Small fabrication shops weld brackets, frames and gates in batches too short for a fenced robot cell. They need a six-axis collaborative welding arm that two people can carry to any steel welding table, fix there without drilling, and teach by leading the MIG torch by hand, with the commands within reach of that hand. It works beside people and must stop when it touches one. If power fails, it must hold its position.

We sell through dealers. A dealer's fitter must be able to exchange a failed axis on site with hand tools.

Our existing controller supplies 48 V DC (15 A, or 30 A for one second), a CAN bus and two stop lines. The tool face is ISO 9409-1-50-4-M6, with 24 V, 1.5 A at an eight-pole M12 socket. The arm must also fit pedestals with four M8 bolts and two 8 mm pins on a 132 mm circle. The torch has a 28 mm shank with a 6 mm keyway and a 28 mm hose. Welding current must stay out of the arm. Controller, welding source and wire feeder are outside this job.

| Item | Target or limit |
|---|---|
| Payload at the flange, besides torch and teaching controls | 5 kg |
| Reach, shoulder axis to tool axis | 922 mm |
| Speed, every axis | 180°/s |
| Travel, every axis, bare arm | at least 280° |
| Repeatability at the flange | ±0.1 mm |
| Power while welding | at most 310 W |
| Mass, complete on its base | at most 40 kg |
| Footprint | within a 450 mm circle |
| Sealing of arm and controls | IP54 |
| Knock along the torch | 150 N, torch mounting not bent |
| Volume | 400 a year |
| Factory cost | at most €6,000 |

# The design

**What the stretched arm asks for**

The worst steady load is the arm held level and stretched, with the wrist turned so that the flange stands 143 mm beyond the first wrist axis. The payload then gives 5 × 9.81 × 0.963 = 47 N m at the shoulder. Torch and teaching controls, about 1.8 kg, hang farther out and add some 20 N m. The links add about 70 N m. That makes some 137 N m, an estimate until the parts are weighed.

The elbow needs only about 60 N m. At wrist 1 the payload's lever is √(102² + 100²) = 143 mm, or 7 N m; with torch, handle and the last links I estimate 14.3 N m. Wrists 2 and 3 have shorter levers to the payload.

Repeatability rules out ordinary planetary gears. One arcminute of play is 0.00029 rad, or 0.27 mm at 922 mm, and the target is ±0.1 mm. I take strain wave gears, which have practically no play, and put a second absolute encoder on each output.

The ratio is boxed in from both sides. At 180°/s the output turns at 30 rpm, so 100:1 asks 3,000 rpm of the motor. With 0.125 N m/A the back-EMF is 0.125 × 314 = 39 V, which leaves 9 V of the supply. At 120:1 it would be 47 V and leave almost nothing. At 50:1 the holding current doubles and the copper loss quadruples, which the 310 W limit can't spare.

The large motor gives 1.87 N m at 15 A. Through 100:1 at 75 % that is 140 N m, with 180 N m at peak. The small one gives 0.22 N m, so 15 N m at 70 %, and 28 N m at peak.

**Two joints, three times each**

A middle size would suit the elbow and save weight. It would also add another housing, shaft, drive board and set of spares for 400 arms a year. The cost aim decides: axes 1 to 3 share a large module with a size 25 gear, and axes 4 to 6 a small one with size 14. The elbow carries more motor than it needs.

Each module is a T-shaped housing, Ø118 or Ø80. From the output back come flange, crossed roller bearing, gear, motor, brake, encoders and drive board. Everything is hollow. Cables outside the joints would need loops for 350° of turn, and would hang in the spatter. Inside, two power wires and two signal pairs run through a tube of 14 or 8.5 mm bore and simply twist. The tube turns with the output and keeps them off the shaft at 3,000 rpm. Power runs in 1.5 mm² as far as the elbow, then in 0.5 mm².

The housing is A356, gravity die cast round a sand core. In the large one the rim under the cap is Ø99 inside and the room behind it Ø109, so a steel core could not be drawn out. Milling from solid would turn most of a large block into chips, 1,200 times a year for each size. The bores and screw faces are machined after casting.

For exchange on site I want no flanges outside that catch spatter. The seam screws, ten M4 on Ø98 in the large joint, go in from under the cap, through 7.5 mm holes that run the length of the joint. Two index marks show an angle at which these line up. At 4 kN a screw, friction carries 10 × 4,000 × 0.15 × 0.049 = 294 N m against the 180 N m peak.

Gear, bearing plate and motor form one cartridge, which two screws hold and a pin clocks. The pin is tight in the gear alone, so only the pilots centre the parts. Set screws, not glue, hold the encoder rings, so brake and motor come out too. A joint is zeroed again after such work.

The brakes close without power. The shoulder's 2 N m becomes 200 N m through the gear, against 137. Contact is sensed from motor current; six torque sensors would sit badly with the cost aim.

**Links that pass each other**

The upper arm runs 144 mm beside the base axis, and the elbow bend brings the forearm back into the plane of that axis. Side by side, the tubes clear by 144 − 45 − 37.5 = 61.5 mm, so the tubes don't keep the elbow from folding to 160° either way. That gap can catch a person's arm, so the elbow's drive stops and backs off when its torque strays from what the load takes by more than a limit. Squeeze tests have yet to set that limit.

Both tubes are 6061. The upper arm is Ø90 with 4 mm of wall at its bored ends. There 137 N m gives only about 6 MPa; the wall has to take countersinks about 2.5 mm deep. Turned flanges are bonded and screwed in, and a collar slides over the screws. The forearm is Ø75. It is bonded to the elbow but only pinned and screwed at the wrist, because its spigot hides wrist 1's seam screws. The elbow bend is sand cast, as is the foot: there is one of each per arm.

**Staying on the table**

A loose weighted base fails. Even a round one filling the 450 mm circle needs 137 / (9.81 × 0.225) = 62 kg in all to stay upright. Clamps need a table edge nearby. I use three bought switchable magnets of 180 kg each, 146 mm from the centre. The one opposite a tipping line through the other two resists with 1,766 × 0.219 = 387 N m. One magnet left off lets the arm topple, so a switch on each must keep the drives dead until all three are on. This need is missed so far. It has to be worked out what trips each switch, how its wires cross the foot's insulation to the stop line that feeds the drives, and what closes that line on a pedestal. Their pull on thin or dirty tables has to be measured.

They bolt between bent 4 mm cheeks, which are welded to the sides of a 10 mm deck. All of it is 304 stainless, which doesn't draw the magnets' flux.

Twisting is the weaker direction: 3 × 1,766 × 0.2 × 0.146 = 155 N m. The base motor could exceed that, so on magnets its drive is limited to 50 N m. The base brake is the lighter 0.8 N m type, which with gear friction stops the arm with an estimated 107 N m. The 2 N m type would give 2 × 100 / 0.75 = 267 N m and twist the frame, so the base needs its own spare.

**The hand and the torch**

The teaching handle sits between flange and torch, so the hand is near the arc's position and has the keys in front of it. Plastic shells alone would put the torch's loads through their screws. An aluminium core with a Ø30 stem carries them instead. A 150 N knock, 220 mm out, gives 33 N m and about 18 MPa in the stem. Two moulded PC-ABS shells form the grip and hold the keys. A rubber mat under ten keys seals their windows.

The bracket is 12 mm 5052 plate, laser cut and cranked. At the pad's edge the knock gives 150 × 181 / (30 × 12² / 6) = 38 MPa. A slit block clamps the torch, and a brass nose in its keyway restores the angle after a change.

A 2 mm laminate plate, insulating pins, bushes and caps isolate the foot; a laminate cup with its own pin, bushes and caps isolates the bracket. The hose stays outside, in two clips behind the forearm.

**Building and exchanging**

Each joint is built and run in on the bench. The frame, foot, base joint, shoulder and upper arm go up in that order. The forearm follows with elbow and wrists attached. Wires are plugged in at each board, then gaskets and caps close the joints. Flange, handle, bracket and torch come last. An exchange starts at the marks: turn the joint to them, take off the cap, unplug, and undo the seam screws at both ends. For the base, wrist 2 and wrist 3, one end's screws lie under a neighbour's cap, so that joint must stand at its marks too. For wrist 1 the forearm tube comes off first.

**Check against the brief**

- Reach: met, 922 mm (425 + 395 + 102).
- Payload: to be tested. On estimated weights the steady torques lie just inside the ratings: 137 of 140 N m at the shoulder and 14.3 of 15 at wrist 1, with the 5 kg centred at the flange. A heavier torch would use up the rest. The hose isn't in these sums: if it takes more than the 3 and 0.7 N m left, it must hang from a support or the drives must grow. The base bearing's tilting load needs a test too.
- Speed: missed beside people; elsewhere the voltage allows it. Lifting at full speed takes 137 × 3.14 / 0.75 = 574 W, or 12 A of 15. With the elbow lifting too it is (137 + 60) × 3.14 / 0.75 = 825 W, or 17 A, which the controller gives for one second only and must plan for. To be tested under load. On magnets the base accelerates more slowly. Stopped from 180°/s by the drive's 50 N m, the payload alone swings it on by 5 × (3.14 × 0.963)² / (2 × 50) = 0.46 rad, or 0.44 m. Beside people the controller therefore holds every point of arm and torch to 250 mm/s, the usual limit for teaching a robot. The payload then swings the arm on by 5 × 0.25² / (2 × 50) = 0.003 rad, or 3 mm; arm and torch add to that, by an amount still to be worked out. The wire's tip can stand 1.29 m out, so the stretched arm can then turn at no more than 0.25 / 1.29 = 0.19 rad/s, or 11°/s of the 180. Moves take longer, and contact tests must still show that this is slow enough. The buyer has yet to say whether that speed will do beside people.
- Travel: met for the bare arm. The elbow has the least, 320°. Torch, hose and the table itself allow less in use.
- Repeatability, 310 W, IP54, contact stop and insulation: to be tested.
- Mass: met on estimates, about 35 kg: arm 22, frame with magnets 11, torch and controls about 2.
- Footprint: met, a 389 mm circle through the leg corners.
- Fixing without drilling: missed so far, as the drives would run with a magnet left off.
- Knock: bracket and stem meet it, with 38 and 18 MPa against yields of about 190 and 275 MPa; slip in the clamp is to be tested. With the bracket pointing outwards, the same knock puts 150 × 0.322 = 48 N m on wrist 1, and with it sideways 150 × 0.22 = 33 N m on wrist 2, both above the 28 N m peak. The drives then give way, and their gears must be tested for that.
- Holding without power: met by brake torque, 200 against 137 N m at the shoulder and 40 against 14.3 at wrist 1.
- Tool face, M12 socket, pedestal and torch fits: met, with four M6 on Ø50, eight poles for 2 A, four M8 and two 8 mm pins on Ø132, a 28 mm bore with a 6 mm nose, and 29 mm hose clips. A pedestal's steel pins would bridge the foot's insulation and must be changed for insulating ones.
- Controller: met, by a 48 V, 30 A inlet with four signal contacts for CAN and both stop lines.
- Teaching by hand: the keys are in reach, but the force to lead the arm through its gears isn't shown and has to be measured.
- Axis exchange with hand tools: met by the layout for a joint that can still be turned to its marks, but missed so far for a seized one, whose gear could leave the seam screws covered. Wrist 1 takes longest. A seized joint must come apart from behind, housing first, then motor and gear; this has to be tried with hand tools and the arm propped.
- Volume: the castings and moulded covers suit 400 arms a year.
- Cost: not costed. Two shared joint sizes, cast housings, turned round parts, bought magnets and sensing by current serve it, but whether they reach €6,000 has to be worked out.

**Still to do**

The model that follows has no magnet switches yet. All seven points hold up its release.

1. Work out and fit the magnet switches, and measure the pull.
2. Test contact at 250 mm/s.
3. Set the elbow's limit by squeeze tests.
4. Take a seized joint apart.
5. Weigh the hose and add it to the torques.
6. Get the buyer's answer on speed.
7. Cost the arm.

design.py (build123d, millimetres) builds the pieces and their assembly, and ends with product, the parts list, where each made piece names the folder of its shop programs. Its other words: bodies: what moves as one, the first standing still; joins: how the copies of a body hold; joints: a tree, each at 0 in the pose drawn; couples: gears, screws, belts and cables; cables: drawn only; order: each copy with the way it comes from, and how far; show: about six seconds of the product at work; stands: false if it is held, hung or bolted down; mounted: what a wall, door or bench holds; yearly: how many are made in a year; spec: the ratings, loads, sizes and flows of such a product; drives: what moves each axis; tools: tool points with their payload; tolerances: datums, sizes and fits that matter, by piece. Part 1 of 4:

FILE: design.py
"""Six-axis collaborative welding arm, 5 kg and 922 mm, on a magnetic frame, with teaching handle and MIG torch."""

from math import asin, cos, degrees, dist, radians, sin, sqrt, tan
from types import SimpleNamespace

from build123d import *


# ---- Links, and the pose in the controller's angles
SHOULDER_HEIGHT, UPPER_ARM, FOREARM, WRIST_OFFSET, FLANGE_OFFSET = 152, 425, 395, 102, 100
POSE = {"base": 24, "shoulder": -117, "elbow": 118, "wrist 1": -90, "wrist 2": -90, "wrist 3": 19}
LIMITS = {"base": (-175, 175), "shoulder": (-265, 85), "elbow": (-160, 160), "wrist 1": (-265, 85), "wrist 2": (-175, 175), "wrist 3": (-175, 175)}  # the bare arm's; the controller keeps torch and links off each other and off the frame
RATIO, SPEED = 100, 180

# ---- Fits and fasteners
SLIP, PRESS, BEARING_FIT, BOND_GAP, LEAD_IN, EDGE, BORE_STOCK = 0.04, 0.03, 0.01, 0.02, 0.5, 0.3, 1.5
SEAM_GAP, SEAM_PLAY, BLEND, CAST_R, MOULD_R, BOARD_T, WAVE_GAP = 2, 0.4, 8, 2, 0.5, 1.6, 0.7
GASKET_T, GASKET_GAP, GASKET_LAP, STOP_LENGTH, STOP_AT = 1.5, 1, 2, 5, 6  # the cap's stops set the foam's squeeze
LIP_PRESS, GROMMET_T, PIN_PLAY = 0.3, 1.5, 0.5
LINE_W, LINE_DEPTH, MARK_D, MARK_DEPTH, MARK_AT = 0.8, 0.4, 1.5, 0.4, 3  # the fine lines round large housings and forearm
PITCH = {2: 0.4, 2.5: 0.45, 3: 0.5, 4: 0.7, 5: 0.8, 6: 1, 8: 1.25}
CLEAR = {2: 2.4, 2.5: 2.9, 3: 3.4, 4: 4.5, 5: 5.5, 6: 6.6, 8: 9}
COUNTERBORE = {3: 6, 4: 8, 5: 9}
CAP_HEAD = {2: (3.8, 1.5), 2.5: (4.5, 2), 3: (5.5, 2.5), 4: (7, 3), 5: (8.5, 4), 6: (10, 5), 8: (13, 6)}  # ISO 4762: head, key
SUNK_HEAD = {2.5: (5.6, 1.5), 3: (6.72, 2), 4: (8.96, 2.5), 6: (13.44, 4)}  # ISO 10642: head, key


def circle_of(d, count, pcd, start):
    """A circle of screws: thread, number, pitch circle, angle of the first."""
    return SimpleNamespace(d=d, count=count, pcd=pcd, start=start)


def joint(**sizes):
    """A joint module. z runs from the output to the cap, 0 is on the branch, and the branch points along x. The heights follow from the stack."""
    j = SimpleNamespace(**sizes)
    j.seat = j.mouth - SEAM_GAP
    j.tube_z = j.seat + GROMMET_T + 0.5
    j.flange_top = j.seat + j.flange_t
    j.race_top = j.flange_top + j.race_t
    j.cup_mouth = j.race_top + j.cup_length
    j.gear_back = j.cup_mouth + 1
    j.plate_top = j.gear_back + j.plate_t
    j.web_front = j.plate_top + j.plate_t
    j.web_back = j.web_front + j.web_t
    j.front_z = j.gear_back + j.lip
    j.hub_top = j.front_z + j.front[2]
    j.stack_z = j.hub_top + j.winding + j.air
    j.stack_top = j.stack_z + j.stack
    j.rear_z = j.stack_top + j.winding + j.air
    j.motor_top = j.rear_z + j.rear_wall
    j.brake_z = j.motor_top - SPIGOT
    j.brake_top = j.brake_z + j.brake_t
    j.code_z = j.brake_top + SPIGOT + 0.5
    j.shaft_top = j.code_z + CODE_T
    j.step_z = j.shaft_top + 0.5
    j.code_top = j.step_z + CODE_T
    j.tube_top = j.code_top + 2.5
    j.board_z = j.brake_top + EAR_T + j.standoff
    j.cap_z = j.top + GASKET_GAP
    j.cap_top = j.cap_z + j.cap_t + j.bezel_t
    j.nose_z = j.gear_back - j.nose_pilot
    j.cam_z = j.cup_mouth - 1 - j.cam_t
    j.flats_z = j.motor_top + 0.5
    return j


def connector(sold_as, size, pitch, grams, pins=0):
    """A keyed socket that lies on a board, with its plug in it: length, width and height of the two, the pitch of the wires, and how many pins go through the board."""
    return SimpleNamespace(sold_as=f"{sold_as}, socket with plug", size=size, pitch=pitch, grams=grams, pins=pins)


def socket_at(kind, x, y, heading, turn=0):
    """Where the wires leave a plug, seen on the board, and which way."""
    return SimpleNamespace(kind=kind, at=Rot(0, 0, turn) * Pos(x, y) * Rot(0, 0, heading))


EAR_T, SPIGOT, CODE_T, CODE_SCREW, TUBE_FLAT, CORE_PIN_D = 1.5, 1, 3, (2, 3), 0.3, 3
PILOT_POSITION, DOWEL_POSITION = 0.025, 0.02  # zones for a pilot and the dowel hole beside it
CORE_PIN_HOLE = 3.2  # the pin is tight in the gear's ring alone: the pilots centre plate, motor and housing, and it only clocks them
PAIR_D, BRAKE_LEAD, SENSOR_LEAD = 1.3, 1.2, 1  # twisted pairs and flat leads
PIN_HOLE, PINS_BEHIND = 1.9, 23.1  # of the power plugs
CONNECTORS = {
    "Power socket": connector("keyed 2-pole connector XT30PW, 15 A, 30 A peak", (25, 10.2, 5.2), 5, 3, pins=2),
    "Motor socket": connector("keyed 3-pole connector MR30PW, 15 A, 30 A peak", (25, 12, 5.2), 3.5, 4, pins=3),
    "Wrist power socket": connector("latched 4-pole connector Pico-Lock 2.0, two contacts a pole, 11 A", (10.5, 13, 2), 4, 0.5),
    "Wrist motor socket": connector("latched 6-pole connector Pico-Lock 2.0, 5 A", (10.5, 17, 2), 2, 0.6),
    "Signal socket": connector("latched 4-pole connector Pico-Lock 1.5, 3 A", (8.5, 11, 2), 3, 0.4),
    "Encoder socket": connector("latched 6-pole connector GH 1.25, 1 A", (7.2, 10.8, 4.3), 1.25, 0.4),
    "Brake socket": connector("latched 2-pole connector GH 1.25, 1 A", (7.2, 5.8, 4.3), 1.25, 0.2),
    "Thermistor socket": connector("latched 3-pole connector GH 1.25, 1 A", (7.2, 7, 4.3), 1.25, 0.2),
}

LARGE = joint(
    name="Large", d=118, branch_d=117, mouth=-74, top=60, branch=68, line_z=-44, mark=-72,
    bezel_bore=94, bezel_t=2.5, bezel_edge=1.8, cap_d=113, cap_t=1.5, cap_screws=circle_of(3, 4, 106, 45), cap_screw=10,
    bore=111, room=109, rim=99, rim_t=9, web_t=8, branch_room=101, branch_wall=12,  # housing inside
    pilot=78, pilot_t=3, seam_screws=circle_of(4, 10, 98, 18), seam_screw=12, way=7.5, dowel=(4, 10), branch_turn=9,  # seam
    flange_d=107, flange_t=9, boss_d=26, tube=(18, 14), tube_step=17, grommet=(9, 12, 16), cup_screws=circle_of(6, 10, 38, 0), cup_screw=30,  # output
    gear_d=107, race_d=68, race_t=15, cup_d=61, cup_wall=0.7, cup_length=30, cup_boss=(48, 5), ring_t=12, ring_pilot=76,  # size 25 gear
    cam_t=8, nose_pilot=0.5, cam_screws=circle_of(3, 4, 31, 45), cam_screw=16, gear_screws=circle_of(4, 10, 100, 0), gear_screw=25,
    core_screws=circle_of(3, 2, 98, 8), core_screw=16, core_pin=circle_of(CORE_PIN_D, 1, 98, 116),  # hold and clock gear and motor as one cartridge
    plate_t=4, lip=2, front=(40, 52, 7), rear=(25, 37, 7), shaft_bore=20, seal=(24, 4), tail_d=24, code_seat=23, flats=22,  # rotor shaft and bearings
    motor_d=89, stator=(85, 53), rotor=(52, 42), stack=22, winding=4, air=1, rear_wall=9.5, lead_r=38, lead_hole=6,  # motor
    brake_d=66, brake_t=12, brake_pilot=45, ear_r=4, code_d=52, standoff=12, stud=19, hex=5.5, posts=circle_of(3, 3, 74, 90),  # brake and encoders
    board_d=96, board_hole=20, board_flat=41, encoder_at=144, drop_x=47, drop_y=9, lead_drop=44, power=2.2, motor_lead=2,  # board, and wires of 1.5 mm2
    sockets={"shaft power": socket_at("Power socket", -15, 0, 0), "shaft signal": socket_at("Signal socket", 0, 16, 270), "branch power": socket_at("Power socket", 38, -4, 0),
             "branch signal": socket_at("Signal socket", 36, 10, 0), "motor": socket_at("Motor socket", 0, -36.5, 270), "brake": socket_at("Brake socket", 15, -19.5, 270),
             "thermistor": socket_at("Thermistor socket", -15.5, -19.5, 270)},
    rated=140, peak=180,  # 0.125 Nm/A: 1.87 Nm at 15 A, and 2.4 Nm at the drive's 20 A, through a gear of 75 %
)
SMALL = joint(
    name="Small", d=80, branch_d=79, mouth=-50, top=42, branch=50, line_z=None, mark=-90,
    bezel_bore=63, bezel_t=2, bezel_edge=1.2, cap_d=76.6, cap_t=1.2, cap_screws=circle_of(2.5, 3, 71, 60), cap_screw=8,
    bore=74, room=72, rim=66, rim_t=7.5, web_t=5, branch_room=67, branch_wall=8,  # housing inside
    pilot=50, pilot_t=2.5, seam_screws=circle_of(3, 8, 62, 22.5), seam_screw=10, way=6, dowel=(3, 8), branch_turn=0,  # seam
    flange_d=70, flange_t=7, boss_d=15, tube=(12, 8.5), tube_step=11, grommet=(6, 8, 10.5), cup_screws=circle_of(4, 6, 21, 0), cup_screw=20,  # output
    gear_d=70, race_d=44, race_t=10, cup_d=35, cup_wall=0.5, cup_length=20, cup_boss=(29, 3), ring_t=8, ring_pilot=46,  # size 14 gear
    cam_t=5, nose_pilot=0, cam_screws=circle_of(2, 4, 20.5, 45), cam_screw=10, gear_screws=circle_of(3, 8, 60, 0), gear_screw=16,
    core_screws=circle_of(2.5, 2, 62, 10), core_screw=12, core_pin=circle_of(CORE_PIN_D, 1, 62, 100),  # hold and clock gear and motor as one cartridge
    plate_t=3, lip=1.5, front=(25, 37, 7), rear=(17, 26, 5), shaft_bore=13, seal=(16, 3), tail_d=16.5, code_seat=15.5, flats=14.8,  # rotor shaft and bearings
    motor_d=54, stator=(50, 32), rotor=(31, 25), stack=12, winding=2.5, air=0.5, rear_wall=7, lead_r=22, lead_hole=3.5,  # motor
    brake_d=40, brake_t=7, brake_pilot=32, ear_r=2.9, code_d=32, standoff=10, stud=12, hex=4, posts=circle_of(2.5, 3, 48, 90),  # brake and encoders
    board_d=64, board_hole=14, board_flat=26, encoder_at=135, drop_x=30, drop_y=7.7, lead_drop=28.5, power=1.5, motor_lead=1.2,  # board, and wires of 0.5 mm2
    sockets={"shaft power": socket_at("Wrist power socket", -12, -1, 0), "shaft signal": socket_at("Signal socket", 0, 11, 270), "branch power": socket_at("Wrist power socket", 23, -1.4, 0),
             "branch signal": socket_at("Signal socket", 21.5, 12, 0), "motor": socket_at("Wrist motor socket", 0, -23, 270)},
    rated=15, peak=28,  # 0.125 Nm/A: 0.22 Nm at 1.8 A, and 0.4 Nm at the drive's 3.2 A, through a gear of 70 %
)
for size in (LARGE, SMALL):
    size.sockets["encoder"] = socket_at("Encoder socket", size.lead_drop - 5 * SENSOR_LEAD, 0, 0, size.encoder_at)

# ---- Magnetic frame
LEGS = (210, 330, 90)
CHEEK_T, CHEEK_BOTTOM, CHEEK_TOP, CHEEK_FRONT, CHEEK_SIDE, CHEEK_END, CHEEK_ANGLE, CHEEK_BEND = 4, 2, 48, 78, 41, 190, 30, 5
DECK_T, DECK_END, INSULATOR_T = 10, 106, 2
MAGNET_AT, MAGNET_SIDE, MAGNET_R, MAGNET_H, MAGNET_PLATE_T, MAGNET_CAP_T, MAGNET_SCREW_X, MAGNET_SCREW_Z = 146, 2 * (CHEEK_SIDE - CHEEK_T), 8, 51, 4, 18, 24, 31
SPINDLE_D, STEM_D, STEM_Z, CROSS_BOLT_Z, TEE_D, TEE_LENGTH, TEE_Z, KNUCKLE_D, KNUCKLE_Z = 13, 20, 82, 90, 20, 58, 113, 26, 124
TEE_HEADINGS = (-35, 56, 0)
SIGHT_HOLE, SIGHT_HOLE_AT, LEVER_AT, LEVER_TOP = 4, 101, 97, 102
NAME_PLATE = (50, 21, 1)
NAME_PLATE_Z = 27
FLOOR_TO_FOOT = CHEEK_TOP + INSULATOR_T

# ---- Foot
FOOT_D, FOOT_RIM, FOOT_NECK, FOOT_H = 149, 14, 60, SHOULDER_HEIGHT + LARGE.seat
FOOT_BOLTS, FOOT_PINS = circle_of(8, 4, 132, 45), circle_of(8, 2, 132, 90)
FOOT_ROOM, FOOT_DRAFT, FOOT_TURN, PIN_DEPTH = 108, 2, 135, 7
POCKET_R, POCKET_AT, POCKET_FLARE = 7.25, 66.5, 25
NECK_DRAFT, GUSSET_PROUD, GUSSET = 0.3, 1.3, [(48, FOOT_RIM - 1), (14, 47), (0, FOOT_H)]  # the pointed swellings between the bolts: half width, height
BUSH_FLANGE, BOLT_CAP, UNDERCUT = 13.5, (16, 10.5), (17, 20)  # insulating caps on the bolts' heads, and their room in the pockets
FOOT_SEAM_TURN, ELBOW_SEAM_TURN = 15, 8  # in the transport pose, each joint's ways stand over its seam screws
INLET_Z, INLET_FACE, INLET_D, INLET_SPOT = 30, 63, 20, 26

# ---- Upper arm and forearm
ARM_OFFSET = LARGE.branch - LARGE.seat
ARM_D, ARM_BORE, ARM_SEAT, ARM_SPIGOT, ARM_FLANGE_D, ARM_FLANGE_BORE = 90, 80, 82, 30, 113, 70
ARM_SCREW_Z, ARM_SCREWS = 8, 4  # under the collars
ARM_TUBE = UPPER_ARM - 2 * (LARGE.branch + LARGE.flange_t)
COLLAR_H, COLLAR_BAND, COLLAR_D, COLLAR_TOP_D, COLLAR_GAP, COLLAR_SCREW_Z, COLLAR_TURNS = 26, 9, 119, 96, 0.6, 4.5, (0, 130)
FOREARM_D, FOREARM_BORE, FOREARM_SEAT, FOREARM_SPIGOT, SPIGOT_RIM, SPIGOT_BORE = 75, 69, 70, 25, 3, 44
FOREARM_PIN, FOREARM_SCREWS, FOREARM_SCREW = (4, 8), circle_of(3, 4, FOREARM_D, 45), 8  # a pin behind each end, and the screws at the wrist's end
FOREARM_LINE, FOREARM_EDGE = 11, 0.8
HOSE_CLIPS, HOSE_STAND, CLIP_W, CLIP_WALL, CLIP_FOOT, CLIP_SCREW_PITCH = (132, 222), 60, 16, 4, (40, 16, 4), 28  # behind the forearm
ELBOW_END, ELBOW_STRAIGHT, ELBOW_WALL, ELBOW_SECTIONS = 75, 4, 6, 5
FOREARM_TUBE = FOREARM - ELBOW_END - SMALL.branch - SPIGOT_RIM

# ---- Tool flange, ISO 9409-1-50-4-M6; z = 0 on its face
ISO_D, ISO_RECESS, ISO_RECESS_T, ISO_THREAD, ISO_PIN, ISO_SCREWS = 63, 31.5, 6.2, 12.5, 6, circle_of(6, 4, 50, 45)
TOOL_BOSS, TOOL_TOP, TOOL_EDGE, TOOL_RING_TOP, TOOL_SEAM_TURN = 9, 29, 1, FLANGE_OFFSET + SMALL.seat, 109
TOOL_ROOM, TOOL_FLOOR, TOOL_PILOT, TOOL_SCREWS, TOOL_SCREW, TOOL_GRIP = 58, 16.5, 64, circle_of(3, 6, 71, 0), 20, 13
TOOL_BOARD_D, BOARD_SPACER, PORT_LEAD_Y, TOOL_BOARD_SCREWS, TOOL_BOARD_SCREW = 48, 14, -9, circle_of(2.5, 2, 42.5, 0), 20
TOOL_SOCKETS = {"power": socket_at("Wrist power socket", 0, 9, 270), "signal": socket_at("Signal socket", -8, -1, 0)}
PORT_Z, PORT_FACE, PORT_D, PORT_THREAD, PORT_SPOT, PLUG_AT, PLUG_ANGLE, PLUG_LENGTH = 19, 38.5, 12, 12.5, 16, 56, 40, 36  # M12 socket

# ---- Teaching handle
HANDLE_END, HANDLE_TOP_R, HANDLE_BAND, HANDLE_GAP = -113, 40.5, -6, 0.2
HANDLE_OUTSIDE = [(39, -8), (31, -14), (25.5, -25), (28.5, -38), (33, -53), (34.5, -76), (35.5, -99), (38, -107)]
HANDLE_INSIDE = [(37, -5.7), (29, -11.8), (22.5, -25), (25.6, -38.7), (30, -53.5), (31.5, -76), (32.5, -99.5), (35, -107.5)]
SHELL_WALL, SHELL_DRAFT, RIB_T, PILOT_R, SHELL_SCREWS = 3, 1, 1.4, 0.98, [(x, z) for z in (-45, -96) for x in (-24, 24)]
CORE_D, CORE_T, CORE_PILOT, CORE_PIN, STEM, STEM_BORE, STEM_FLOOR, CORE_SLOT, CORE_SLOT_END, PAD_SCREWS = 66, 6, 5, 4.2, 30, 22, -98, 16, 17, circle_of(5, 4, 20, 45)
KEYPAD_Z, KEYPAD_FACE, PANEL, PANEL_R, PANEL_FACE, PANEL_BACK = -69, 33.5, (47, 61), 7, 32.5, 30
KEY_BOARD, KEY_BOARD_R, KEY_BOARD_AT, KEY_BOARD_SCREWS = (41, 55), 5, 23, [(x, y) for y in (-13, 13) for x in (-7, 7)]
KEY_PITCH, SMALL_KEY, WIDE_KEY, WIDE_KEY_X, KEY_R, KEY_H = 14, (10, 9), (17, 10), 10, 2.5, 10
CAP_H, CAP_WALL, MAT_WEB, MAT_FRAME, MAT_SQUEEZE, PLUNGER_D, SWITCH_H, KEY_BOSS_R = 4.2, 1.2, 0.9, 1.5, 0.6, 3, 2.5, 2.1  # key caps, and the sealing mat under them
WIDE_KEYS = [(x * WIDE_KEY_X, row * KEY_PITCH) for row in (1.5, -1.5) for x in (-1, 1)]
SMALL_KEYS = [(x * KEY_PITCH, row * KEY_PITCH) for row in (0.5, -0.5) for x in (-1, 0, 1)]
LAMP, LAMP_Z, LAMP_FACE, GLAND_Z, GLAND_HOLE = (16, 3.5), -29, 27, -2, 7

# ---- Bracket, clamp and torch
BRACKET_TURN, PAD_D, BRACKET_T, BRACKET_W, CRANK_X, CRANK_DROP, CRANK_ANGLE, CRANK_R, PAD_RECESS = 15, 78, 12, 30, 54, 35, 20, 25, 2
CUP_D, CUP_FLOOR, CUP_RIM, PAD_WELL, PAD_SLEEVE, PAD_WASHER_T, PAD_PIN_AT = 36, 2, 3, (11.5, 7), 6.6, 1, 12  # the insulation between bracket and handle
TORCH_AT, BLOCK, BLOCK_H, BLOCK_EDGE, SHANK_D, PLUG_D, PLUG_SUNK, ACCESS_D, BLOCK_SCREW_Y, BLOCK_WALL, SPACER = 220, 50, 48, 1, 28, 20, 1.5, 25, 7.5, 5, (26, 11, 4)
SLIT, PINCH_Y, PINCH_Z, PINCH_HEAD_X, PINCH_SCREW = 1.5, 19, 15, 12, 25  # the slit and its two screws, behind
PLUG_SEAT, NOSE_D, KEYWAY_DEPTH, CLAMP_PIN, CLAMP_PIN_IN, BLOCK_SCREW = 9, 6, 2.5, (4, 24), 9.5, 20
TORCH_D, TORCH_STEP, NUT_D, NUT_Z, NUT_H, SLEEVE_D, SLEEVE_TOP = 37, 139, 43, 148, 13, 39, 180
GUARD_D, GUARD_WIRE, GUARD_TURNS, GUARD_STRAIGHT, GUARD_R, GUARD_ANGLE, HOSE_D = 33, 3.5, 15, 38, 220, 24, 28
NECK_D, NECK_DROP, NECK_R, NECK_ANGLE = 16, 38, 70, 53
FERRULE, ISOLATOR, NOZZLE, NOZZLE_TAPER, STICK_OUT, WIRE_D = (21, 6, 21), (23.5, 27), (23, 81), (16, 96), 26, 1.2  # diameter, then lengths from the bend


# ======== Features that several pieces share

FLIP = Rot(180, 0, 0)


def chamfered(points):
    """The corners of a half section, (r, z) or (r, z, chamfer), with the chamfers worked in."""
    corners = []
    for before, here, after in zip([points[-1], *points], points, [*points[1:], points[0]]):
        if len(here) == 2:
            corners.append(here)
            continue
        for other in (before, after):
            share = here[2] / dist(here[:2], other[:2])
            corners.append((here[0] + (other[0] - here[0]) * share, here[1] + (other[1] - here[1]) * share))
    return corners


def half_section(points, rounded=(), radius=MOULD_R):
    with BuildSketch(Plane.XZ) as section:
        with BuildLine():
            Polyline(*chamfered(points), close=True)
        make_face()
        for corner in rounded:
            fillet(section.vertices().sort_by_distance(corner)[0], radius)
    return section.sketch


def ring_outline(bore, outside, z0, z1, edge=0):
    corners = [(bore / 2, z0), (outside / 2, z0), (outside / 2, z1), (bore / 2, z1)]
    return [(*corner, edge) if edge and corner[0] else corner for corner in corners]


def ring(bore, outside, z0, z1, edge=0):
    with BuildPart() as part:
        revolve(half_section(ring_outline(bore, outside, z0, z1, edge)), Axis.Z)
    return part.part


def round_the(circle):
    return PolarLocations(circle.pcd / 2, circle.count, circle.start)


def spots(circle, z=0):
    """The places of a circle's screws, at height z."""
    return [Rot(0, 0, circle.start + 360 * k / circle.count) * Pos(circle.pcd / 2, 0, z) for k in range(circle.count)]


def sunk(d, depth):
    """A hole that goes one way only, into the face at the current places."""
    Cylinder(d / 2, depth, align=(Align.CENTER, Align.CENTER, Align.MAX), mode=Mode.SUBTRACT)


def tapped(d, depth):
    """A blind thread, with the core hole two pitches deeper."""
    sunk(d, depth)
    sunk(d - PITCH[d], depth + 2 * PITCH[d])


def thread_for(d, engaged):
    """Depth of thread for a screw that goes so far in."""
    return round(engaged + 1.6 * PITCH[d], 1)


def sunk_head_seat(d, depth):
    """Clearance hole and 90 degree countersink for a flush ISO 10642 screw."""
    sunk(CLEAR[d], depth)
    Cone(0, SUNK_HEAD[d][0] / 2, SUNK_HEAD[d][0] / 2, align=(Align.CENTER, Align.CENTER, Align.MAX), mode=Mode.SUBTRACT)


def lead_in(face, bore):
    with Locations(face):
        Cone(bore / 2 - LEAD_IN, bore / 2 + LEAD_IN, 2 * LEAD_IN, align=(Align.CENTER, Align.CENTER, Align.MAX), mode=Mode.SUBTRACT)


def mark_spot(face, d):
    """The index mark beside a seam, in line with its dowel, on a round of diameter d."""
    return Location(face) * Pos(d / 2, 0, -MARK_AT) * Rot(0, 90, 0)


def seam_thread(j):
    return thread_for(j.seam_screws.d, j.seam_screw - seam_grip(j))


def seam_holes(j, face, d):
    """Threads, dowel hole and index mark of a face that takes an output flange or a tube's flange."""
    with Locations(face):
        with round_the(j.seam_screws):
            tapped(j.seam_screws.d, seam_thread(j))
        with Locations((j.seam_screws.pcd / 2, 0)):
            sunk(j.dowel[0], j.dowel[1] / 2)
    with Locations(mark_spot(face, d)):
        sunk(MARK_D, MARK_DEPTH)


def ways(j, top, depth):
    """The holes through a whole joint by which its seam screws are put in and driven."""
    with Locations((0, 0, top)), round_the(j.seam_screws):
        sunk(j.way, depth)


def cartridge_holes(j, top, depth):
    """What passes a plate between gear and web: ways, gear screws, the cartridge's own screws and its pin."""
    ways(j, top, depth)
    with Locations((0, 0, top)):
        for circle in (j.gear_screws, j.core_screws):
            with round_the(circle):
                sunk(CLEAR[circle.d], depth)
        with round_the(j.core_pin):
            sunk(CORE_PIN_HOLE, depth)


def seam_grip(j):
    return j.flange_t - j.seam_screws.d - 0.4


def dowel_seat(j, seat):
    """Where the dowel enters a flange, seen from the seam."""
    return Pos(j.seam_screws.pcd / 2, 0, seat) * FLIP


def flange_holes(j, seat, top):
    """Counterbored holes of a flange that lies on such a face, and the blind hole that shuts the dowel in."""
    with Locations((0, 0, top)), round_the(j.seam_screws):
        sunk(CLEAR[j.seam_screws.d], top - seat)
        sunk(j.way, top - seat - seam_grip(j))
    with Locations(dowel_seat(j, seat)):
        sunk(j.dowel[0], j.dowel[1] / 2 + PIN_PLAY)


def branch_face(j):
    return Plane((j.branch, 0, 0), x_dir=(0, 0, 1), z_dir=(1, 0, 0))


def branch_seam(j):
    return Location(branch_face(j)) * Rot(0, 0, j.branch_turn)


def flatted(j, d):
    """The tail of the rotor shaft, seen along it."""
    with BuildSketch() as tail:
        Circle(d / 2)
        Rectangle(j.flats, d + 2, mode=Mode.INTERSECT)
    return tail.sketch


def eared(j, d):
    """A disc with the three ears that the standoffs clamp."""
    with BuildSketch() as plan:
        Circle(d / 2)
        with round_the(j.posts):
            Circle(j.ear_r)
            Rectangle(2 * j.ear_r, 2 * j.ear_r, align=(Align.MAX, Align.CENTER))
        with round_the(j.posts):
            Circle(CLEAR[j.posts.d] / 2, mode=Mode.SUBTRACT)
    return plan.sketch


# ======== Joint module: made pieces

def tee(j, mouth, top, branch):
    """The outside of a housing: barrel and branch, blended, and cut to these three ends."""
    with BuildPart() as part:
        Cylinder(j.d / 2, 2 * j.d, rotation=(0, 0, 180))
        with BuildSketch(Plane.YZ):
            Circle(j.branch_d / 2)
        extrude(amount=j.d)
        fillet([edge for edge in part.edges() if edge.geom_type not in (GeomType.LINE, GeomType.CIRCLE)], BLEND)
        if j.line_z:  # a fine line round the barrel, from blend to blend
            r, start = j.d / 2, round(degrees(asin(sqrt(j.branch_d ** 2 / 4 - j.line_z ** 2) * 2 / j.d))) + BLEND
            line = half_section([(r - LINE_DEPTH, j.line_z), (r + LINE_DEPTH, j.line_z - LINE_W), (r + LINE_DEPTH, j.line_z + LINE_W)])
            revolve(Rot(0, 0, start) * line, Axis.Z, 360 - 2 * start, mode=Mode.SUBTRACT)
        with Locations((branch, 0, top)):
            Box(2 * j.d, 2 * j.d, top - mouth, align=(Align.MAX, Align.CENTER, Align.MAX), mode=Mode.INTERSECT)
    return part.part


def housing_room(j, stock=0, past=1):
    """All that is hollow in a housing; with stock, as it is cast."""
    under_rim, bore, seat = j.top - j.rim_t, j.bore / 2 - stock, j.motor_d / 2 - stock
    cast_corners = [(j.room / 2, j.web_back + 1), *[(bore, j.web_front - stock)] * bool(stock)]
    with BuildPart() as room:
        with BuildSketch(Plane.YZ):
            Circle(j.branch_room / 2)
        extrude(amount=j.branch - j.branch_wall)
        fillet(room.edges().sort_by(Axis.X)[-1], CAST_R)
        revolve(half_section(ring_outline(0, j.d - 2, j.web_front - BORE_STOCK, j.web_back + 1)), Axis.Z, mode=Mode.SUBTRACT)
        revolve(half_section([(0, j.mouth - past), (bore, j.mouth - past), (bore, j.web_front - stock), (seat, j.web_front - stock), (seat, j.web_back - 1 - stock), (j.motor_d / 2 + 2, j.web_back + 1),
                              (j.room / 2, j.web_back + 1), (j.room / 2, under_rim, 2), (j.rim / 2, under_rim), (j.rim / 2, j.top + past), (0, j.top + past)], cast_corners, CAST_R), Axis.Z)
        with BuildSketch(Plane.YZ.offset(j.branch - j.branch_wall)):
            Circle(j.pilot / 2 - stock)
        extrude(amount=j.branch_wall + past)
        with BuildSketch(Plane.YZ.offset(j.branch - j.branch_wall)):  # run-out for the pilot's boring head
            Circle(j.pilot / 2 + 1.5)
        extrude(amount=-2.5)
    return room.part


def rim_notches(j):
    """The circles of screws whose heads would not pass the rim."""
    return [circle for circle in (j.seam_screws, j.gear_screws) if circle.pcd + COUNTERBORE[circle.d] > j.rim]


def housing_mark(j):
    """With this mark at its neighbour's, a joint is in its index position, and its ways are open."""
    return mark_spot(Pos(0, 0, j.mouth) * Rot(0, 0, j.mark) * FLIP, j.d)


def housing(j):
    with BuildPart() as part:
        add(tee(j, j.mouth, j.top, j.branch))
        add(housing_room(j), mode=Mode.SUBTRACT)
        lead_in(Plane.YX.offset(-j.mouth), j.bore)
        lead_in(Plane.YX.offset(-j.web_front), j.motor_d)
        lead_in(branch_face(j), j.pilot)
        with Locations((0, 0, j.top)):
            for circle in rim_notches(j):
                with round_the(circle):
                    sunk(COUNTERBORE[circle.d], j.rim_t + 2.5)
            with round_the(j.cap_screws):
                tapped(j.cap_screws.d, cap_thread(j))
        over_web = j.web_back + 1 + CAST_R
        ways(j, over_web, over_web - j.web_front)
        with Locations((0, 0, over_web)):
            with round_the(j.gear_screws):
                sunk(COUNTERBORE[j.gear_screws.d], over_web - j.web_back)
                sunk(CLEAR[j.gear_screws.d], over_web - j.web_front)
        with Locations(*[spot * FLIP for spot in spots(j.core_pin, j.web_front)]):
            sunk(CORE_PIN_HOLE, j.plate_t + PIN_PLAY)
        with Locations(housing_mark(j)):
            sunk(MARK_D, MARK_DEPTH)
        seam_holes(j, branch_seam(j), j.branch_d)
    return part.part


def cap_thread(j):
    return thread_for(j.cap_screws.d, j.cap_screw - (j.cap_top - j.top))


def output_flange_outline(j):
    bottom, boss, tube_seat, hole, groove = j.seat - j.pilot_t, j.flange_top + j.pilot_t, (j.tube[0] + SLIP) / 2, j.grommet[1] / 2, j.tube[0] / 2 - 0.5
    return [(hole, bottom, EDGE), ((j.pilot - SLIP) / 2, bottom, LEAD_IN), ((j.pilot - SLIP) / 2, j.seat), (j.flange_d / 2, j.seat, EDGE), (j.flange_d / 2, j.flange_top, LEAD_IN),
            ((j.boss_d - SLIP) / 2, j.flange_top), ((j.boss_d - SLIP) / 2, boss, EDGE), (tube_seat, boss, EDGE), (tube_seat, j.tube_z), (groove, j.tube_z), (groove, j.seat), (hole, j.seat)]


def output_flange(j):
    with BuildPart() as part:
        revolve(half_section(output_flange_outline(j)), Axis.Z)
        flange_holes(j, j.seat, j.flange_top)
        with Locations((0, 0, j.flange_top)), round_the(j.cup_screws):
            sunk(j.cup_screws.d, j.flange_t + j.pilot_t)
    return part.part


def wire_tube_outline(j, stock=0, step_stock=0):
    """With stock, as it is before it is ground."""
    outside, bore, step = j.tube[0] / 2 + stock, j.tube[1] / 2, (j.tube_step - BOND_GAP) / 2 + step_stock
    return [(bore, j.tube_z, EDGE), (outside, j.tube_z, EDGE + stock), (outside, j.step_z), (step, j.step_z), (step, j.tube_top, EDGE), (bore, j.tube_top, EDGE)]


def tube_flat(j):
    return j.tube_step / 2 - TUBE_FLAT


def wire_tube(j):
    """Keeps the wires off the rotor shaft, and brings the output's angle back to its encoder. It is hardened and ground for the seal's lip."""
    with BuildPart() as part:
        revolve(half_section(wire_tube_outline(j)), Axis.Z)
        with Locations((tube_flat(j), 0, j.step_z)):  # clocks the code ring
            Box(j.tube[0], j.tube[0], j.top, align=(Align.MIN, Align.CENTER, Align.MIN), mode=Mode.SUBTRACT)
    return part.part


def seam_ring_outline(j):
    """Glued on the output flange. Its foot fills the seam; its lip wipes the housing's bore."""
    bore, wall, tip, foot, top = (j.flange_d + SLIP) / 2, j.flange_d / 2 + 0.9, j.bore / 2 + LIP_PRESS, j.mouth - SEAM_PLAY, j.mouth + 4.5
    return [(bore, j.seat), (j.branch_d / 2, j.seat), (j.branch_d / 2, foot), (wall, foot), (wall, top - 2.5), (wall + 0.3, top - 2.5), (tip - 0.8, top - 3.1), (tip, top - 2.7), (wall, top), (bore, top)]


def turned(outline):
    with BuildPart() as part:
        revolve(half_section(outline), Axis.Z)
    return part.part


def bearing_plate_outline(j):
    pilot, spigot, seat, nose = (j.ring_pilot - SLIP) / 2, (j.stator[0] - SLIP) / 2, (j.front[1] + BOND_GAP) / 2, j.gear_back - j.lip + 0.2
    return [(j.cup_d / 2 + 2.5, nose), (pilot, nose, EDGE), (pilot, j.gear_back), (j.gear_d / 2, j.gear_back, EDGE), (j.gear_d / 2, j.plate_top, EDGE), (spigot, j.plate_top), (spigot, j.hub_top, LEAD_IN),
            (seat, j.hub_top, LEAD_IN), (seat, j.front_z), (seat - j.lip, j.front_z), (seat - j.lip, j.gear_back), (j.cup_d / 2 + 2.5, j.gear_back)]


def bearing_plate(j):
    with BuildPart() as part:
        revolve(half_section(bearing_plate_outline(j)), Axis.Z)
        cartridge_holes(j, j.plate_top, j.plate_t)
    return part.part


def motor_housing_outline(j):
    barrel, bore, seat, floor = (j.motor_d - SLIP) / 2, j.stator[0] / 2, j.rear[1] / 2, j.rear_z + j.rear[2] + WAVE_GAP
    return [(bore, j.plate_top, LEAD_IN), (j.gear_d / 2, j.plate_top, EDGE), (j.gear_d / 2, j.web_front, EDGE), (barrel, j.web_front), (barrel, j.web_back), (barrel - EDGE, j.web_back + 1), (barrel - EDGE, j.brake_z, LEAD_IN),
            ((j.brake_pilot - SLIP) / 2, j.brake_z), ((j.brake_pilot - SLIP) / 2, j.motor_top, EDGE), (seat - j.lip, j.motor_top), (seat - j.lip, floor), (seat, floor), (seat, j.rear_z, LEAD_IN), (bore - 1, j.rear_z), (bore - 1, j.stack_top), (bore, j.stack_top)]


def post_thread(j):
    return thread_for(j.posts.d, j.stud - j.brake_t - EAR_T)


def motor_housing(j):
    with BuildPart() as part:
        revolve(half_section(motor_housing_outline(j)), Axis.Z)
        cartridge_holes(j, j.web_front, j.plate_t)
        with Locations((0, 0, j.web_front)), round_the(j.core_screws):
            sunk_head_seat(j.core_screws.d, j.plate_t)
        with Locations((0, 0, j.brake_z)):
            with round_the(j.posts):
                tapped(j.posts.d, post_thread(j))
            with Locations((0, -j.lead_r)):
                sunk(j.lead_hole, j.brake_z - j.rear_z)
    return part.part


def rotor_shaft_outline(j, stock=0):
    """With stock, as it is before the two bearing seats are ground."""
    bore, nose, seat, journal = j.shaft_bore / 2, (j.front[0] + BEARING_FIT) / 2 + stock, (j.rotor[1] - SLIP) / 2, (j.rear[0] + BEARING_FIT) / 2 + stock
    collar, shoulder, tail = j.front[0] / 2 + j.lip - 0.2, j.rear[0] / 2 + j.lip - 0.2, (j.tail_d - SLIP) / 2
    seal, seal_top, code_seat = j.seal[0] / 2, j.nose_z + j.seal[1] + 0.2, (j.code_seat - BOND_GAP) / 2
    return [(seal, j.nose_z, EDGE), (nose, j.nose_z, LEAD_IN), (nose, j.hub_top), (collar, j.hub_top), (collar, j.stack_z), (seat, j.stack_z), (seat, j.stack_top, LEAD_IN), (shoulder, j.stack_top),
            (shoulder, j.rear_z), (journal, j.rear_z), (journal, j.flats_z - LEAD_IN), (tail, j.flats_z), (tail, j.code_z), (code_seat, j.code_z), (code_seat, j.shaft_top, EDGE),
            (bore, j.shaft_top), (bore, seal_top), (seal, seal_top)]


def cam_thread(j):
    return thread_for(j.cam_screws.d, j.cam_screw - (j.nose_z - j.cam_z))


def rotor_shaft(j):
    with BuildPart() as part:
        revolve(half_section(rotor_shaft_outline(j)), Axis.Z)
        with BuildSketch(Plane.XY.offset(j.flats_z)):  # two flats drive the brake disc and clock the code ring
            Circle(j.tail_d)
            Rectangle(j.flats - SLIP, 2 * j.tail_d, mode=Mode.SUBTRACT)
        extrude(amount=j.shaft_top - j.flats_z, mode=Mode.SUBTRACT)
        with Locations(Plane.YX.offset(-j.nose_z)), round_the(j.cam_screws):
            tapped(j.cam_screws.d, cam_thread(j))
    return part.part


def support_ring_outline(j):
    """Steadies the wire tube, and leads the wires over its edge and through the board, which shuts the ring in."""
    bore, mouth, seat, neck, spigot = j.tube_step / 2 + 0.02, j.tube[1] / 2, (j.tube[0] + 4 - SLIP) / 2, j.board_hole / 2 + 0.8, j.board_hole / 2 - 0.3
    low, lid, under, top = j.code_top + 0.5, j.code_top + 2.3, j.board_z - 0.3, j.board_z + BOARD_T
    return [(bore, low, EDGE), (seat, low, EDGE), (seat, lid), (neck + 1, lid), (neck + 1, under), (spigot, under), (spigot, top, EDGE),
            (mouth, top, 1), (mouth, j.tube_top + 0.4), (bore, j.tube_top + 0.4)]


def drive_board(j):
    with BuildPart() as part:
        with BuildSketch():
            Circle(j.board_d / 2)
            for angle in (0, 270, j.encoder_at):  # the harness, the motor's leads and the encoders' lead pass these flats
                with PolarLocations(j.board_flat, 1, angle):
                    Rectangle(j.d, j.d, align=(Align.MIN, Align.CENTER), mode=Mode.SUBTRACT)
            with round_the(j.seam_screws):
                Circle(j.way / 2, mode=Mode.SUBTRACT)
            Circle(j.board_hole / 2, mode=Mode.SUBTRACT)
            with round_the(j.posts):
                Circle(j.posts.d / 2 + 0.1, mode=Mode.SUBTRACT)
            for socket in j.sockets.values():
                if (plug := CONNECTORS[socket.kind]).pins:
                    with Locations(socket.at * Pos(-PINS_BEHIND, 0)), GridLocations(0, plug.pitch, 1, plug.pins):
                        Circle(PIN_HOLE / 2, mode=Mode.SUBTRACT)
        extrude(amount=BOARD_T)
    return part.part


def stop_spots(j):
    """The cap's stops, one on each side of a screw."""
    turn = degrees(2 * STOP_AT / j.cap_screws.pcd)
    return [Rot(0, 0, side * turn) * spot for spot in spots(j.cap_screws) for side in (-1, 1)]


def gasket(j):
    """Foam closes round each screw, and parts it from the stops' windows, which reach the notches in the housing's rim."""
    with BuildPart() as part:
        with BuildSketch():
            Circle(j.d / 2)
            Circle(j.rim / 2 - GASKET_LAP, mode=Mode.SUBTRACT)
            with round_the(j.cap_screws):
                Circle(CLEAR[j.cap_screws.d] / 2, mode=Mode.SUBTRACT)
            with Locations(*stop_spots(j)):
                SlotOverall(STOP_LENGTH + 0.5, CLEAR[j.cap_screws.d], rotation=90, mode=Mode.SUBTRACT)
        extrude(amount=GASKET_T)
    return part.part


def cap_outline(j):
    crown, top = j.bezel_bore / 2 - 0.3, j.cap_t + j.bezel_t
    return [(0, top - j.cap_t), (crown - j.cap_t - 0.2, top - j.cap_t), (crown - j.cap_t, 0), (j.cap_d / 2, 0), (j.cap_d / 2, j.cap_t, EDGE), (crown, j.cap_t), (crown - 0.1, top, 0.4), (0, top)]


def cap(j):
    outline = cap_outline(j)
    with BuildPart() as part:
        revolve(half_section(outline, (outline[1], outline[5])), Axis.Z)
        with BuildSketch(), Locations(*stop_spots(j)):  # the stops bear on the housing
            SlotOverall(STOP_LENGTH, CLEAR[j.cap_screws.d] - 0.5, rotation=90)
        extrude(amount=-GASKET_GAP)
        with Locations((0, 0, j.cap_t)), round_the(j.cap_screws):
            sunk(CLEAR[j.cap_screws.d], j.cap_t)
    return part.part


def bezel_outline(j):
    """The ring that clamps the cap on its gasket."""
    skirt, top = j.cap_d / 2 + 0.2, j.cap_t + j.bezel_t
    return [(skirt + 0.05, 0), (j.d / 2, 0), (j.d / 2 - 0.1, top, j.bezel_edge), (j.bezel_bore / 2 + 0.1, top, EDGE), (j.bezel_bore / 2, j.cap_t, EDGE), (skirt, j.cap_t)]


def bezel(j):
    outline = bezel_outline(j)
    with BuildPart() as part:
        revolve(half_section(outline, outline[-1:]), Axis.Z)
        with Locations((0, 0, j.cap_t + j.bezel_t)), round_the(j.cap_screws):
            sunk_head_seat(j.cap_screws.d, j.bezel_t)
    return part.part


def make_large_housing(): return housing(LARGE)
def make_small_housing(): return housing(SMALL)
def make_large_output_flange(): return output_flange(LARGE)
def make_small_output_flange(): return output_flange(SMALL)
def make_large_wire_tube(): return wire_tube(LARGE)
def make_small_wire_tube(): return wire_tube(SMALL)
def make_large_seam_ring(): return turned(seam_ring_outline(LARGE))
def make_small_seam_ring(): return turned(seam_ring_outline(SMALL))
def make_large_bearing_plate(): return bearing_plate(LARGE)
def make_small_bearing_plate(): return bearing_plate(SMALL)
def make_large_motor_housing(): return motor_housing(LARGE)
def make_small_motor_housing(): return motor_housing(SMALL)
def make_large_rotor_shaft(): return rotor_shaft(LARGE)
def make_small_rotor_shaft(): return rotor_shaft(SMALL)
def make_large_support_ring(): return turned(support_ring_outline(LARGE))
def make_small_support_ring(): return turned(support_ring_outline(SMALL))
def make_large_drive_board(): return drive_board(LARGE)
def make_small_drive_board(): return drive_board(SMALL)
def make_large_gasket(): return gasket(LARGE)
def make_small_gasket(): return gasket(SMALL)
def make_large_cap(): return cap(LARGE)
def make_small_cap(): return cap(SMALL)
def make_large_bezel(): return bezel(LARGE)
def make_small_bezel(): return bezel(SMALL)


# ======== Joint module: bought pieces; bearings and seals have catalogue sizes, and gear, motor, brake and encoders those of their kind

def outer_race(j):
    """Outer race of the crossed roller bearing, with the gear's case."""
    bore, middle, roller, front = j.race_d / 2 + 0.1, j.flange_top + j.race_t / 2, j.race_t / 4, j.flange_top + 1
    back, case = j.gear_back - j.ring_t, j.gear_d / 2 - j.ring_t
    with BuildPart() as part:
        revolve(half_section([(bore, front), (j.gear_d / 2, front, EDGE), (j.gear_d / 2, back), (case, back), (case, j.race_top), (bore, j.race_top),
                              (bore, middle + roller), (bore + roller, middle), (bore, middle - roller)]), Axis.Z)
        ways(j, back, back - front)
    return part.part


def inner_race(j):
    """Inner race, with the ring of rollers."""
    outside, middle, roller = j.race_d / 2, j.flange_top + j.race_t / 2, j.race_t / 4
    with BuildPart() as part:
        revolve(half_section([(j.boss_d / 2, j.flange_top, LEAD_IN), (outside, j.flange_top), (outside, middle - roller), (outside + roller, middle), (outside, middle + roller),
                              (outside, j.race_top), (j.boss_d / 2, j.race_top)]), Axis.Z)
        with Locations((0, 0, j.race_top)), round_the(j.cup_screws):
            sunk(CLEAR[j.cup_screws.d], j.race_t)
    return part.part


def rigid_ring(j):
    teeth, front = j.cup_d / 2 + 2 * j.cup_wall + 0.1, j.gear_back - j.ring_t
    with BuildPart() as part:
        revolve(half_section([(teeth, front), (j.gear_d / 2, front), (j.gear_d / 2, j.gear_back, EDGE), (j.ring_pilot / 2, j.gear_back, LEAD_IN), (j.ring_pilot / 2, j.gear_back - j.lip), (teeth, j.gear_back - j.lip)]), Axis.Z)
        ways(j, j.gear_back, j.ring_t)
        with Locations((0, 0, j.gear_back)):
            for circle, depth in ((j.gear_screws, j.ring_t), (j.core_screws, j.ring_t), (j.core_pin, j.plate_t)):
                with round_the(circle):
                    sunk(circle.d, depth)
    return part.part


def flexspline(j):
    inside, wall, bore, boss, floor = j.cup_d / 2, j.cup_wall, j.tube[0] / 2 + 0.5, j.cup_boss[0] / 2, j.race_top + 1
    teeth, boss_top = j.gear_back - j.ring_t + 1, j.race_top + j.cup_boss[1]
    with BuildPart() as part:
        revolve(half_section([(bore, j.race_top), (boss, j.race_top), (boss, floor), (inside + wall, floor, 1), (inside + wall, teeth), (inside + 2 * wall, teeth), (inside + 2 * wall, j.cup_mouth),
                              (inside, j.cup_mouth), (inside, floor + wall, 0.7), (boss, floor + wall), (boss, boss_top), (bore, boss_top)]), Axis.Z)
        with Locations((0, 0, boss_top)), round_the(j.cup_screws):
            sunk(CLEAR[j.cup_screws.d], j.cup_boss[1])
    return part.part


def wave_generator(j):
    """The cam in its thin ball bearing."""
    outside, hub, nose, back = j.cup_d / 2 - 0.1, j.front[0] / 2 + j.lip - 0.2, j.front[0] / 2, j.cam_z + j.cam_t
    cage = [(outside - j.cam_t * 0.6, j.cam_z), (outside - j.cam_t * 0.6, j.cam_z + 1), (outside - 1, j.cam_z + 1), (outside - 1, j.cam_z)]
    with BuildPart() as part:
        revolve(half_section([(j.shaft_bore / 2, j.cam_z), *cage, (outside, j.cam_z, EDGE), (outside, back), (hub, back), (hub, j.front_z), (nose, j.front_z), (nose, j.nose_z), (j.shaft_bore / 2, j.nose_z)]), Axis.Z)
        with Locations((0, 0, j.nose_z)), round_the(j.cam_screws):
            sunk(CLEAR[j.cam_screws.d], j.nose_z - j.cam_z)
    return part.part


def stator(j):
    """Laminations with potted end windings."""
    outside, bore, low, high = (j.stator[0] - SLIP) / 2, j.stator[1] / 2, j.stack_z - j.winding, j.stack_top + j.winding
    return turned([(bore, j.stack_z), (bore + 1, j.stack_z), (bore + 1, low, 1), (outside - 1.5, low, 1), (outside - 1.5, j.stack_z), (outside, j.stack_z),
                   (outside, j.stack_top), (outside - 1.5, j.stack_top), (outside - 1.5, high, 1), (bore + 1, high, 1), (bore + 1, j.stack_top), (bore, j.stack_top)])


def rotor(j):
    return ring(j.rotor[1], j.rotor[0], j.stack_z, j.stack_top, EDGE)


def bearing_ring(size, outer):
    """The balls are drawn as a ridge in the outer ring."""
    bore, outside, width = size
    split, face, ball = (bore + 0.32 * (outside - bore)) / 2 + 0.05 * outer, (outside if outer else bore) / 2, (outside - bore) / 16
    return turned([(face, 0, EDGE), (split, 0), (split, width / 2 - ball), (split - ball, width / 2), (split, width / 2 + ball), (split, width), (face, width, EDGE)])


def wave_washer(j):
    """Drawn flat, 0.2 into the bearing that it preloads."""
    return ring(j.rear[1] - 2 * j.lip - 1, j.rear[1] - 0.4, -0.2, WAVE_GAP)


def shaft_seal(j):
    """Keeps the gear's grease from creeping along the wire tube to brake and encoders."""
    outside, lip, back = j.seal[0] / 2 + 0.05, j.tube[0] / 2 - 0.2, j.nose_z + j.seal[1]
    return turned([(outside - 0.7, j.nose_z), (outside, j.nose_z), (outside, back, EDGE), (lip + 0.8, back), (lip, j.nose_z + 1), (lip + 0.5, j.nose_z + 0.6), (lip + 1.1, back - 0.9), (outside - 0.7, back - 0.9)])

def wire_grommet(j):
    bore, waist, rim, low = *(d / 2 for d in j.grommet), j.seat - j.pilot_t
    return turned([(bore, low - GROMMET_T, LEAD_IN), (rim, low - GROMMET_T, LEAD_IN), (rim, low), (waist, low), (waist, j.seat), (rim, j.seat), (rim, j.seat + GROMMET_T, LEAD_IN), (bore, j.seat + GROMMET_T, LEAD_IN)])


def brake_disc_z(j):
    return j.brake_z + 0.6 * j.brake_t


def brake(j):
    """Coil, springs, armature and end plate. It is centred on the motor housing, and centres the encoder head."""
    with BuildPart() as part:
        extrude(Plane.XY.offset(j.brake_z) * eared(j, j.brake_d), j.brake_t)
        add(ring(0, j.code_d + 3 - SLIP, j.brake_top - 1, j.brake_top + SPIGOT, EDGE))
        add(ring(0, j.brake_pilot, j.brake_z, j.motor_top + 0.2), mode=Mode.SUBTRACT)
        with Locations((0, 0, j.code_z)):
            sunk(j.tail_d + 6, j.code_z - j.brake_z)
        with Locations((0, 0, brake_disc_z(j))):
            Cylinder(j.brake_d / 2 - 2.5, 1.7, mode=Mode.SUBTRACT)
    return part.part


def brake_disc(j):
    with BuildPart() as part:
        revolve(half_section(ring_outline(0, j.tail_d + 4, j.flats_z, j.brake_top - 1.5)), Axis.Z)
        with Locations((0, 0, brake_disc_z(j))):
            Cylinder(j.brake_d / 2 - 3, 1.5)
        extrude(flatted(j, j.tail_d), j.top, mode=Mode.SUBTRACT)
    return part.part


def code_screw_spot(flat, z):
    """The outer end of the set screw that holds a code ring on its flat."""
    return Pos(flat + CODE_SCREW[1], 0, z + CODE_T / 2) * Rot(0, 90, 0)


def code_ring(d, bore, flat, z):
    """A steel disc with its magnetic tracks. It lies on a shoulder, and its bore has the shaft's flat."""
    with BuildPart() as part:
        add(ring(0, d, z, z + CODE_T, EDGE))
        with BuildSketch(Plane.XY.offset(z)):
            Circle(bore / 2)
            with Locations((flat + SLIP / 2, 0)):
                Rectangle(bore, bore, align=(Align.MIN, Align.CENTER), mode=Mode.SUBTRACT)
        extrude(amount=CODE_T, mode=Mode.SUBTRACT)
        with Locations(code_screw_spot(d / 2 - CODE_SCREW[1], z)):
            sunk(CODE_SCREW[0], d / 2)
    return part.part


def shaft_flat(j):
    return (j.flats - SLIP) / 2


def motor_code_ring(j):
    return code_ring(j.code_d, j.code_seat, shaft_flat(j), j.code_z)


def output_code_ring(j):
    return code_ring(j.code_d - 10, j.tube_step, tube_flat(j), j.step_z)


def encoder_head(j):
    """A stepped cover over both code rings, with a reader for each."""
    outer, inner, hole, low, high = j.code_d / 2 + 1.5, j.code_d / 2 - 3.5, j.tube[0] / 2 + 2, j.shaft_top + 0.8, j.code_top + 0.8
    with BuildPart() as part:
        extrude(Plane.XY.offset(j.brake_top) * eared(j, j.brake_d), EAR_T)
        Hole(outer, j.top)
        revolve(half_section([(outer, j.brake_top), (j.brake_d / 2 - 0.5, j.brake_top), (j.brake_d / 2 - 0.5, low + EAR_T), (inner + EAR_T, low + EAR_T), (inner + EAR_T, high + EAR_T),
                              (hole, high + EAR_T), (hole, high), (inner, high), (inner, low), (outer, low)]), Axis.Z)
    return part.part


def standoff(j):
    """Its long stud, made to order, clamps encoder head and brake, so that the brake holds while the board is off."""
    with BuildPart() as part:
        with BuildSketch():
            RegularPolygon(j.hex / 2, 6, major_radius=False)
        extrude(amount=j.standoff)
        Cylinder(j.posts.d / 2, j.stud, align=(Align.CENTER, Align.CENTER, Align.MAX))
        with Locations((0, 0, j.standoff)):
            sunk(j.posts.d, 5.5)
    return part.part


def plugged_socket(kind):
    """A socket with its plug; the wires leave along x from the origin's end, and the plug is gripped by its waist."""
    length, width, height = CONNECTORS[kind].size
    with BuildPart() as part:
        Box(length, width, height, align=(Align.MAX, Align.CENTER, Align.MIN))
        with Locations((-length / 8, 0)), GridLocations(0, width, 1, 2):
            Box(length / 8, width / 10, height, align=(Align.CENTER, Align.CENTER, Align.MIN), mode=Mode.SUBTRACT)
    return part.part


def cap_screw(d, length):
    head, key = CAP_HEAD[d]
    with BuildPart() as part:
        revolve(half_section([(0, -length), (d / 2, -length, 0.1 * d), (d / 2, 0), (head / 2, 0), (head / 2, d, 0.1 * d), (0, d)]), Axis.Z)
        with BuildSketch(Plane.XY.offset(d)):
            RegularPolygon(key / 2, 6, major_radius=False)
        extrude(amount=-0.55 * d, mode=Mode.SUBTRACT)
    return part.part


def sunk_screw(d, length):
    head, key = SUNK_HEAD[d]
    with BuildPart() as part:
        revolve(half_section([(0, -length), (d / 2, -length, 0.1 * d), (d / 2, (d - head) / 2), (head / 2, 0), (0, 0)]), Axis.Z)
        with BuildSketch():
            RegularPolygon(key / 2, 6, major_radius=False)
        extrude(amount=-0.44 * d, mode=Mode.SUBTRACT)
    return part.part


def set_screw(d, length):
    with BuildPart() as part:
        revolve(half_section(ring_outline(0, d, -length, 0, 0.1 * d)), Axis.Z)
        with BuildSketch():
            RegularPolygon(d / 4, 6, major_radius=False)
        extrude(amount=-0.4 * d, mode=Mode.SUBTRACT)
    return part.part


def tapping_screw(length, d=2.2, head=4.2, height=1.8):
    return turned([(0, -length), (0.1 * d, -length), (d / 2, 0.8 * d - length), (d / 2, 0), (head / 2, 0), (head / 2, height, 0.4 * height), (0, height)])


def dowel(d, length):
    return ring(0, d, 0, length, 0.1 * d)


# ======== Frame and foot

def cheek_line(inset):
    """A cheek's face seen from above, so far behind the outer one: end, corner, corner, end."""
    side, front, a = CHEEK_SIDE - inset, CHEEK_FRONT - inset, radians(CHEEK_ANGLE)
    corner = ((front * cos(a) - side) / sin(a), -front)
    end = (CHEEK_END * cos(a) - side * sin(a), -CHEEK_END * sin(a) - side * cos(a))
    return [(-end[0], end[1]), (-corner[0], corner[1]), corner, end]


def wing(hand, along, z):
    """A place on a cheek's outer face, so far out along the leg; z of the plane points out of the face."""
    return Rot(0, 0, -hand * CHEEK_ANGLE) * Location(Plane((hand * along, -CHEEK_SIDE, z), x_dir=(1, 0, 0), z_dir=(0, -1, 0)))


def magnet_screw_spots():
    return [wing(hand, MAGNET_AT + x, MAGNET_SCREW_Z) for hand in (-1, 1) for x in (-MAGNET_SCREW_X, MAGNET_SCREW_X)]


def make_cheek():
    outer, inner = cheek_line(0), cheek_line(CHEEK_T)
    with BuildPart() as part:
        with BuildSketch(Plane.XY.offset(CHEEK_BOTTOM)):
            with BuildLine():
                FilletPolyline(*outer, radius=CHEEK_BEND)
                FilletPolyline(*inner, radius=CHEEK_BEND + CHEEK_T)
                Line(outer[0], inner[0])
                Line(outer[-1], inner[-1])
            make_face()
        extrude(amount=CHEEK_TOP - CHEEK_BOTTOM, dir=(0, 0, 1))
        with Locations(*magnet_screw_spots()):
            sunk(CLEAR[8], CHEEK_T)
        with Locations(wing(1, SIGHT_HOLE_AT, MAGNET_SCREW_Z)):
            sunk(SIGHT_HOLE, CHEEK_T)
    return part.part


def deck_plan():
    side = CHEEK_SIDE - CHEEK_T
    root = (Rot(0, 0, CHEEK_ANGLE) * Pos(*cheek_line(CHEEK_T)[2])).position.X
    corners = [(Rot(0, 0, leg) * Pos(x, y)).position for leg in sorted(LEGS) for x, y in ((root, -side), (DECK_END, -side), (DECK_END, side), (root, side))]
    with BuildSketch() as plan:
        Polygon(*corners, align=None)
        fillet([v for v in plan.vertices() if Vector(v).length < DECK_END], CHEEK_BEND + CHEEK_T)
    return plan.sketch


def make_deck():
    with BuildPart() as part:
        extrude(deck_plan(), -DECK_T)
        with Locations(Rot(0, 0, FOOT_TURN)):
            with round_the(FOOT_BOLTS):
                sunk(FOOT_BOLTS.d, DECK_T)
            with round_the(FOOT_PINS):
                sunk(FOOT_PINS.d, PIN_DEPTH)
        with PolarLocations(LEVER_AT, 1, LEGS[0]):
            sunk(6, DECK_T)
    return part.part


def make_name_plate():
    with BuildPart() as part:
        with BuildSketch():
            RectangleRounded(*NAME_PLATE[:2], 1)
        extrude(amount=NAME_PLATE[2])
    return part.part


def make_insulator():
    """Keeps the welding current out of the arm, and closes the foot."""
    with BuildPart() as part:
        with BuildSketch():
            Circle(FOOT_D / 2)
            with round_the(FOOT_BOLTS):
                Circle(CLEAR[8] / 2, mode=Mode.SUBTRACT)
            with round_the(FOOT_PINS):
                Circle(CLEAR[8] / 2, mode=Mode.SUBTRACT)
        extrude(amount=INSULATOR_T)
    return part.part


def foot_outline():
    ceiling = FOOT_H - LARGE.branch_wall
    return [(FOOT_ROOM / 2, 0), (FOOT_D / 2, 0, LEAD_IN), (FOOT_D / 2, FOOT_RIM - 1), (LARGE.d / 2 + NECK_DRAFT, FOOT_NECK), (LARGE.d / 2, FOOT_H), (LARGE.pilot / 2, FOOT_H, LEAD_IN),
            (LARGE.pilot / 2, ceiling), (FOOT_ROOM / 2 - ceiling * tan(radians(FOOT_DRAFT)), ceiling, 2)]


def foot_gussets():
    """Four shallow swellings that rise from the rim to a point at the seam, and leave a shield round each bolt."""
    rim, neck, top = foot_outline()[2:5]
    with BuildPart() as part:
        for k in range(FOOT_BOLTS.count):
            with BuildSketch(Plane.YZ.rotated((0, 0, 360 * k / FOOT_BOLTS.count))):
                with BuildLine():
                    mirror(ThreePointArc(*GUSSET), Plane.YZ)
                    Line(GUSSET[0], (-GUSSET[0][0], GUSSET[0][1]))
                make_face()
            extrude(amount=FOOT_D)
        revolve(half_section([rim, (neck[0] + GUSSET_PROUD, neck[1]), top, (neck[0] - 1, neck[1])]), Axis.Z, mode=Mode.INTERSECT)
    return part.part


FOOT_SEAM = Pos(0, 0, FOOT_H) * Rot(0, 0, FOOT_SEAM_TURN)
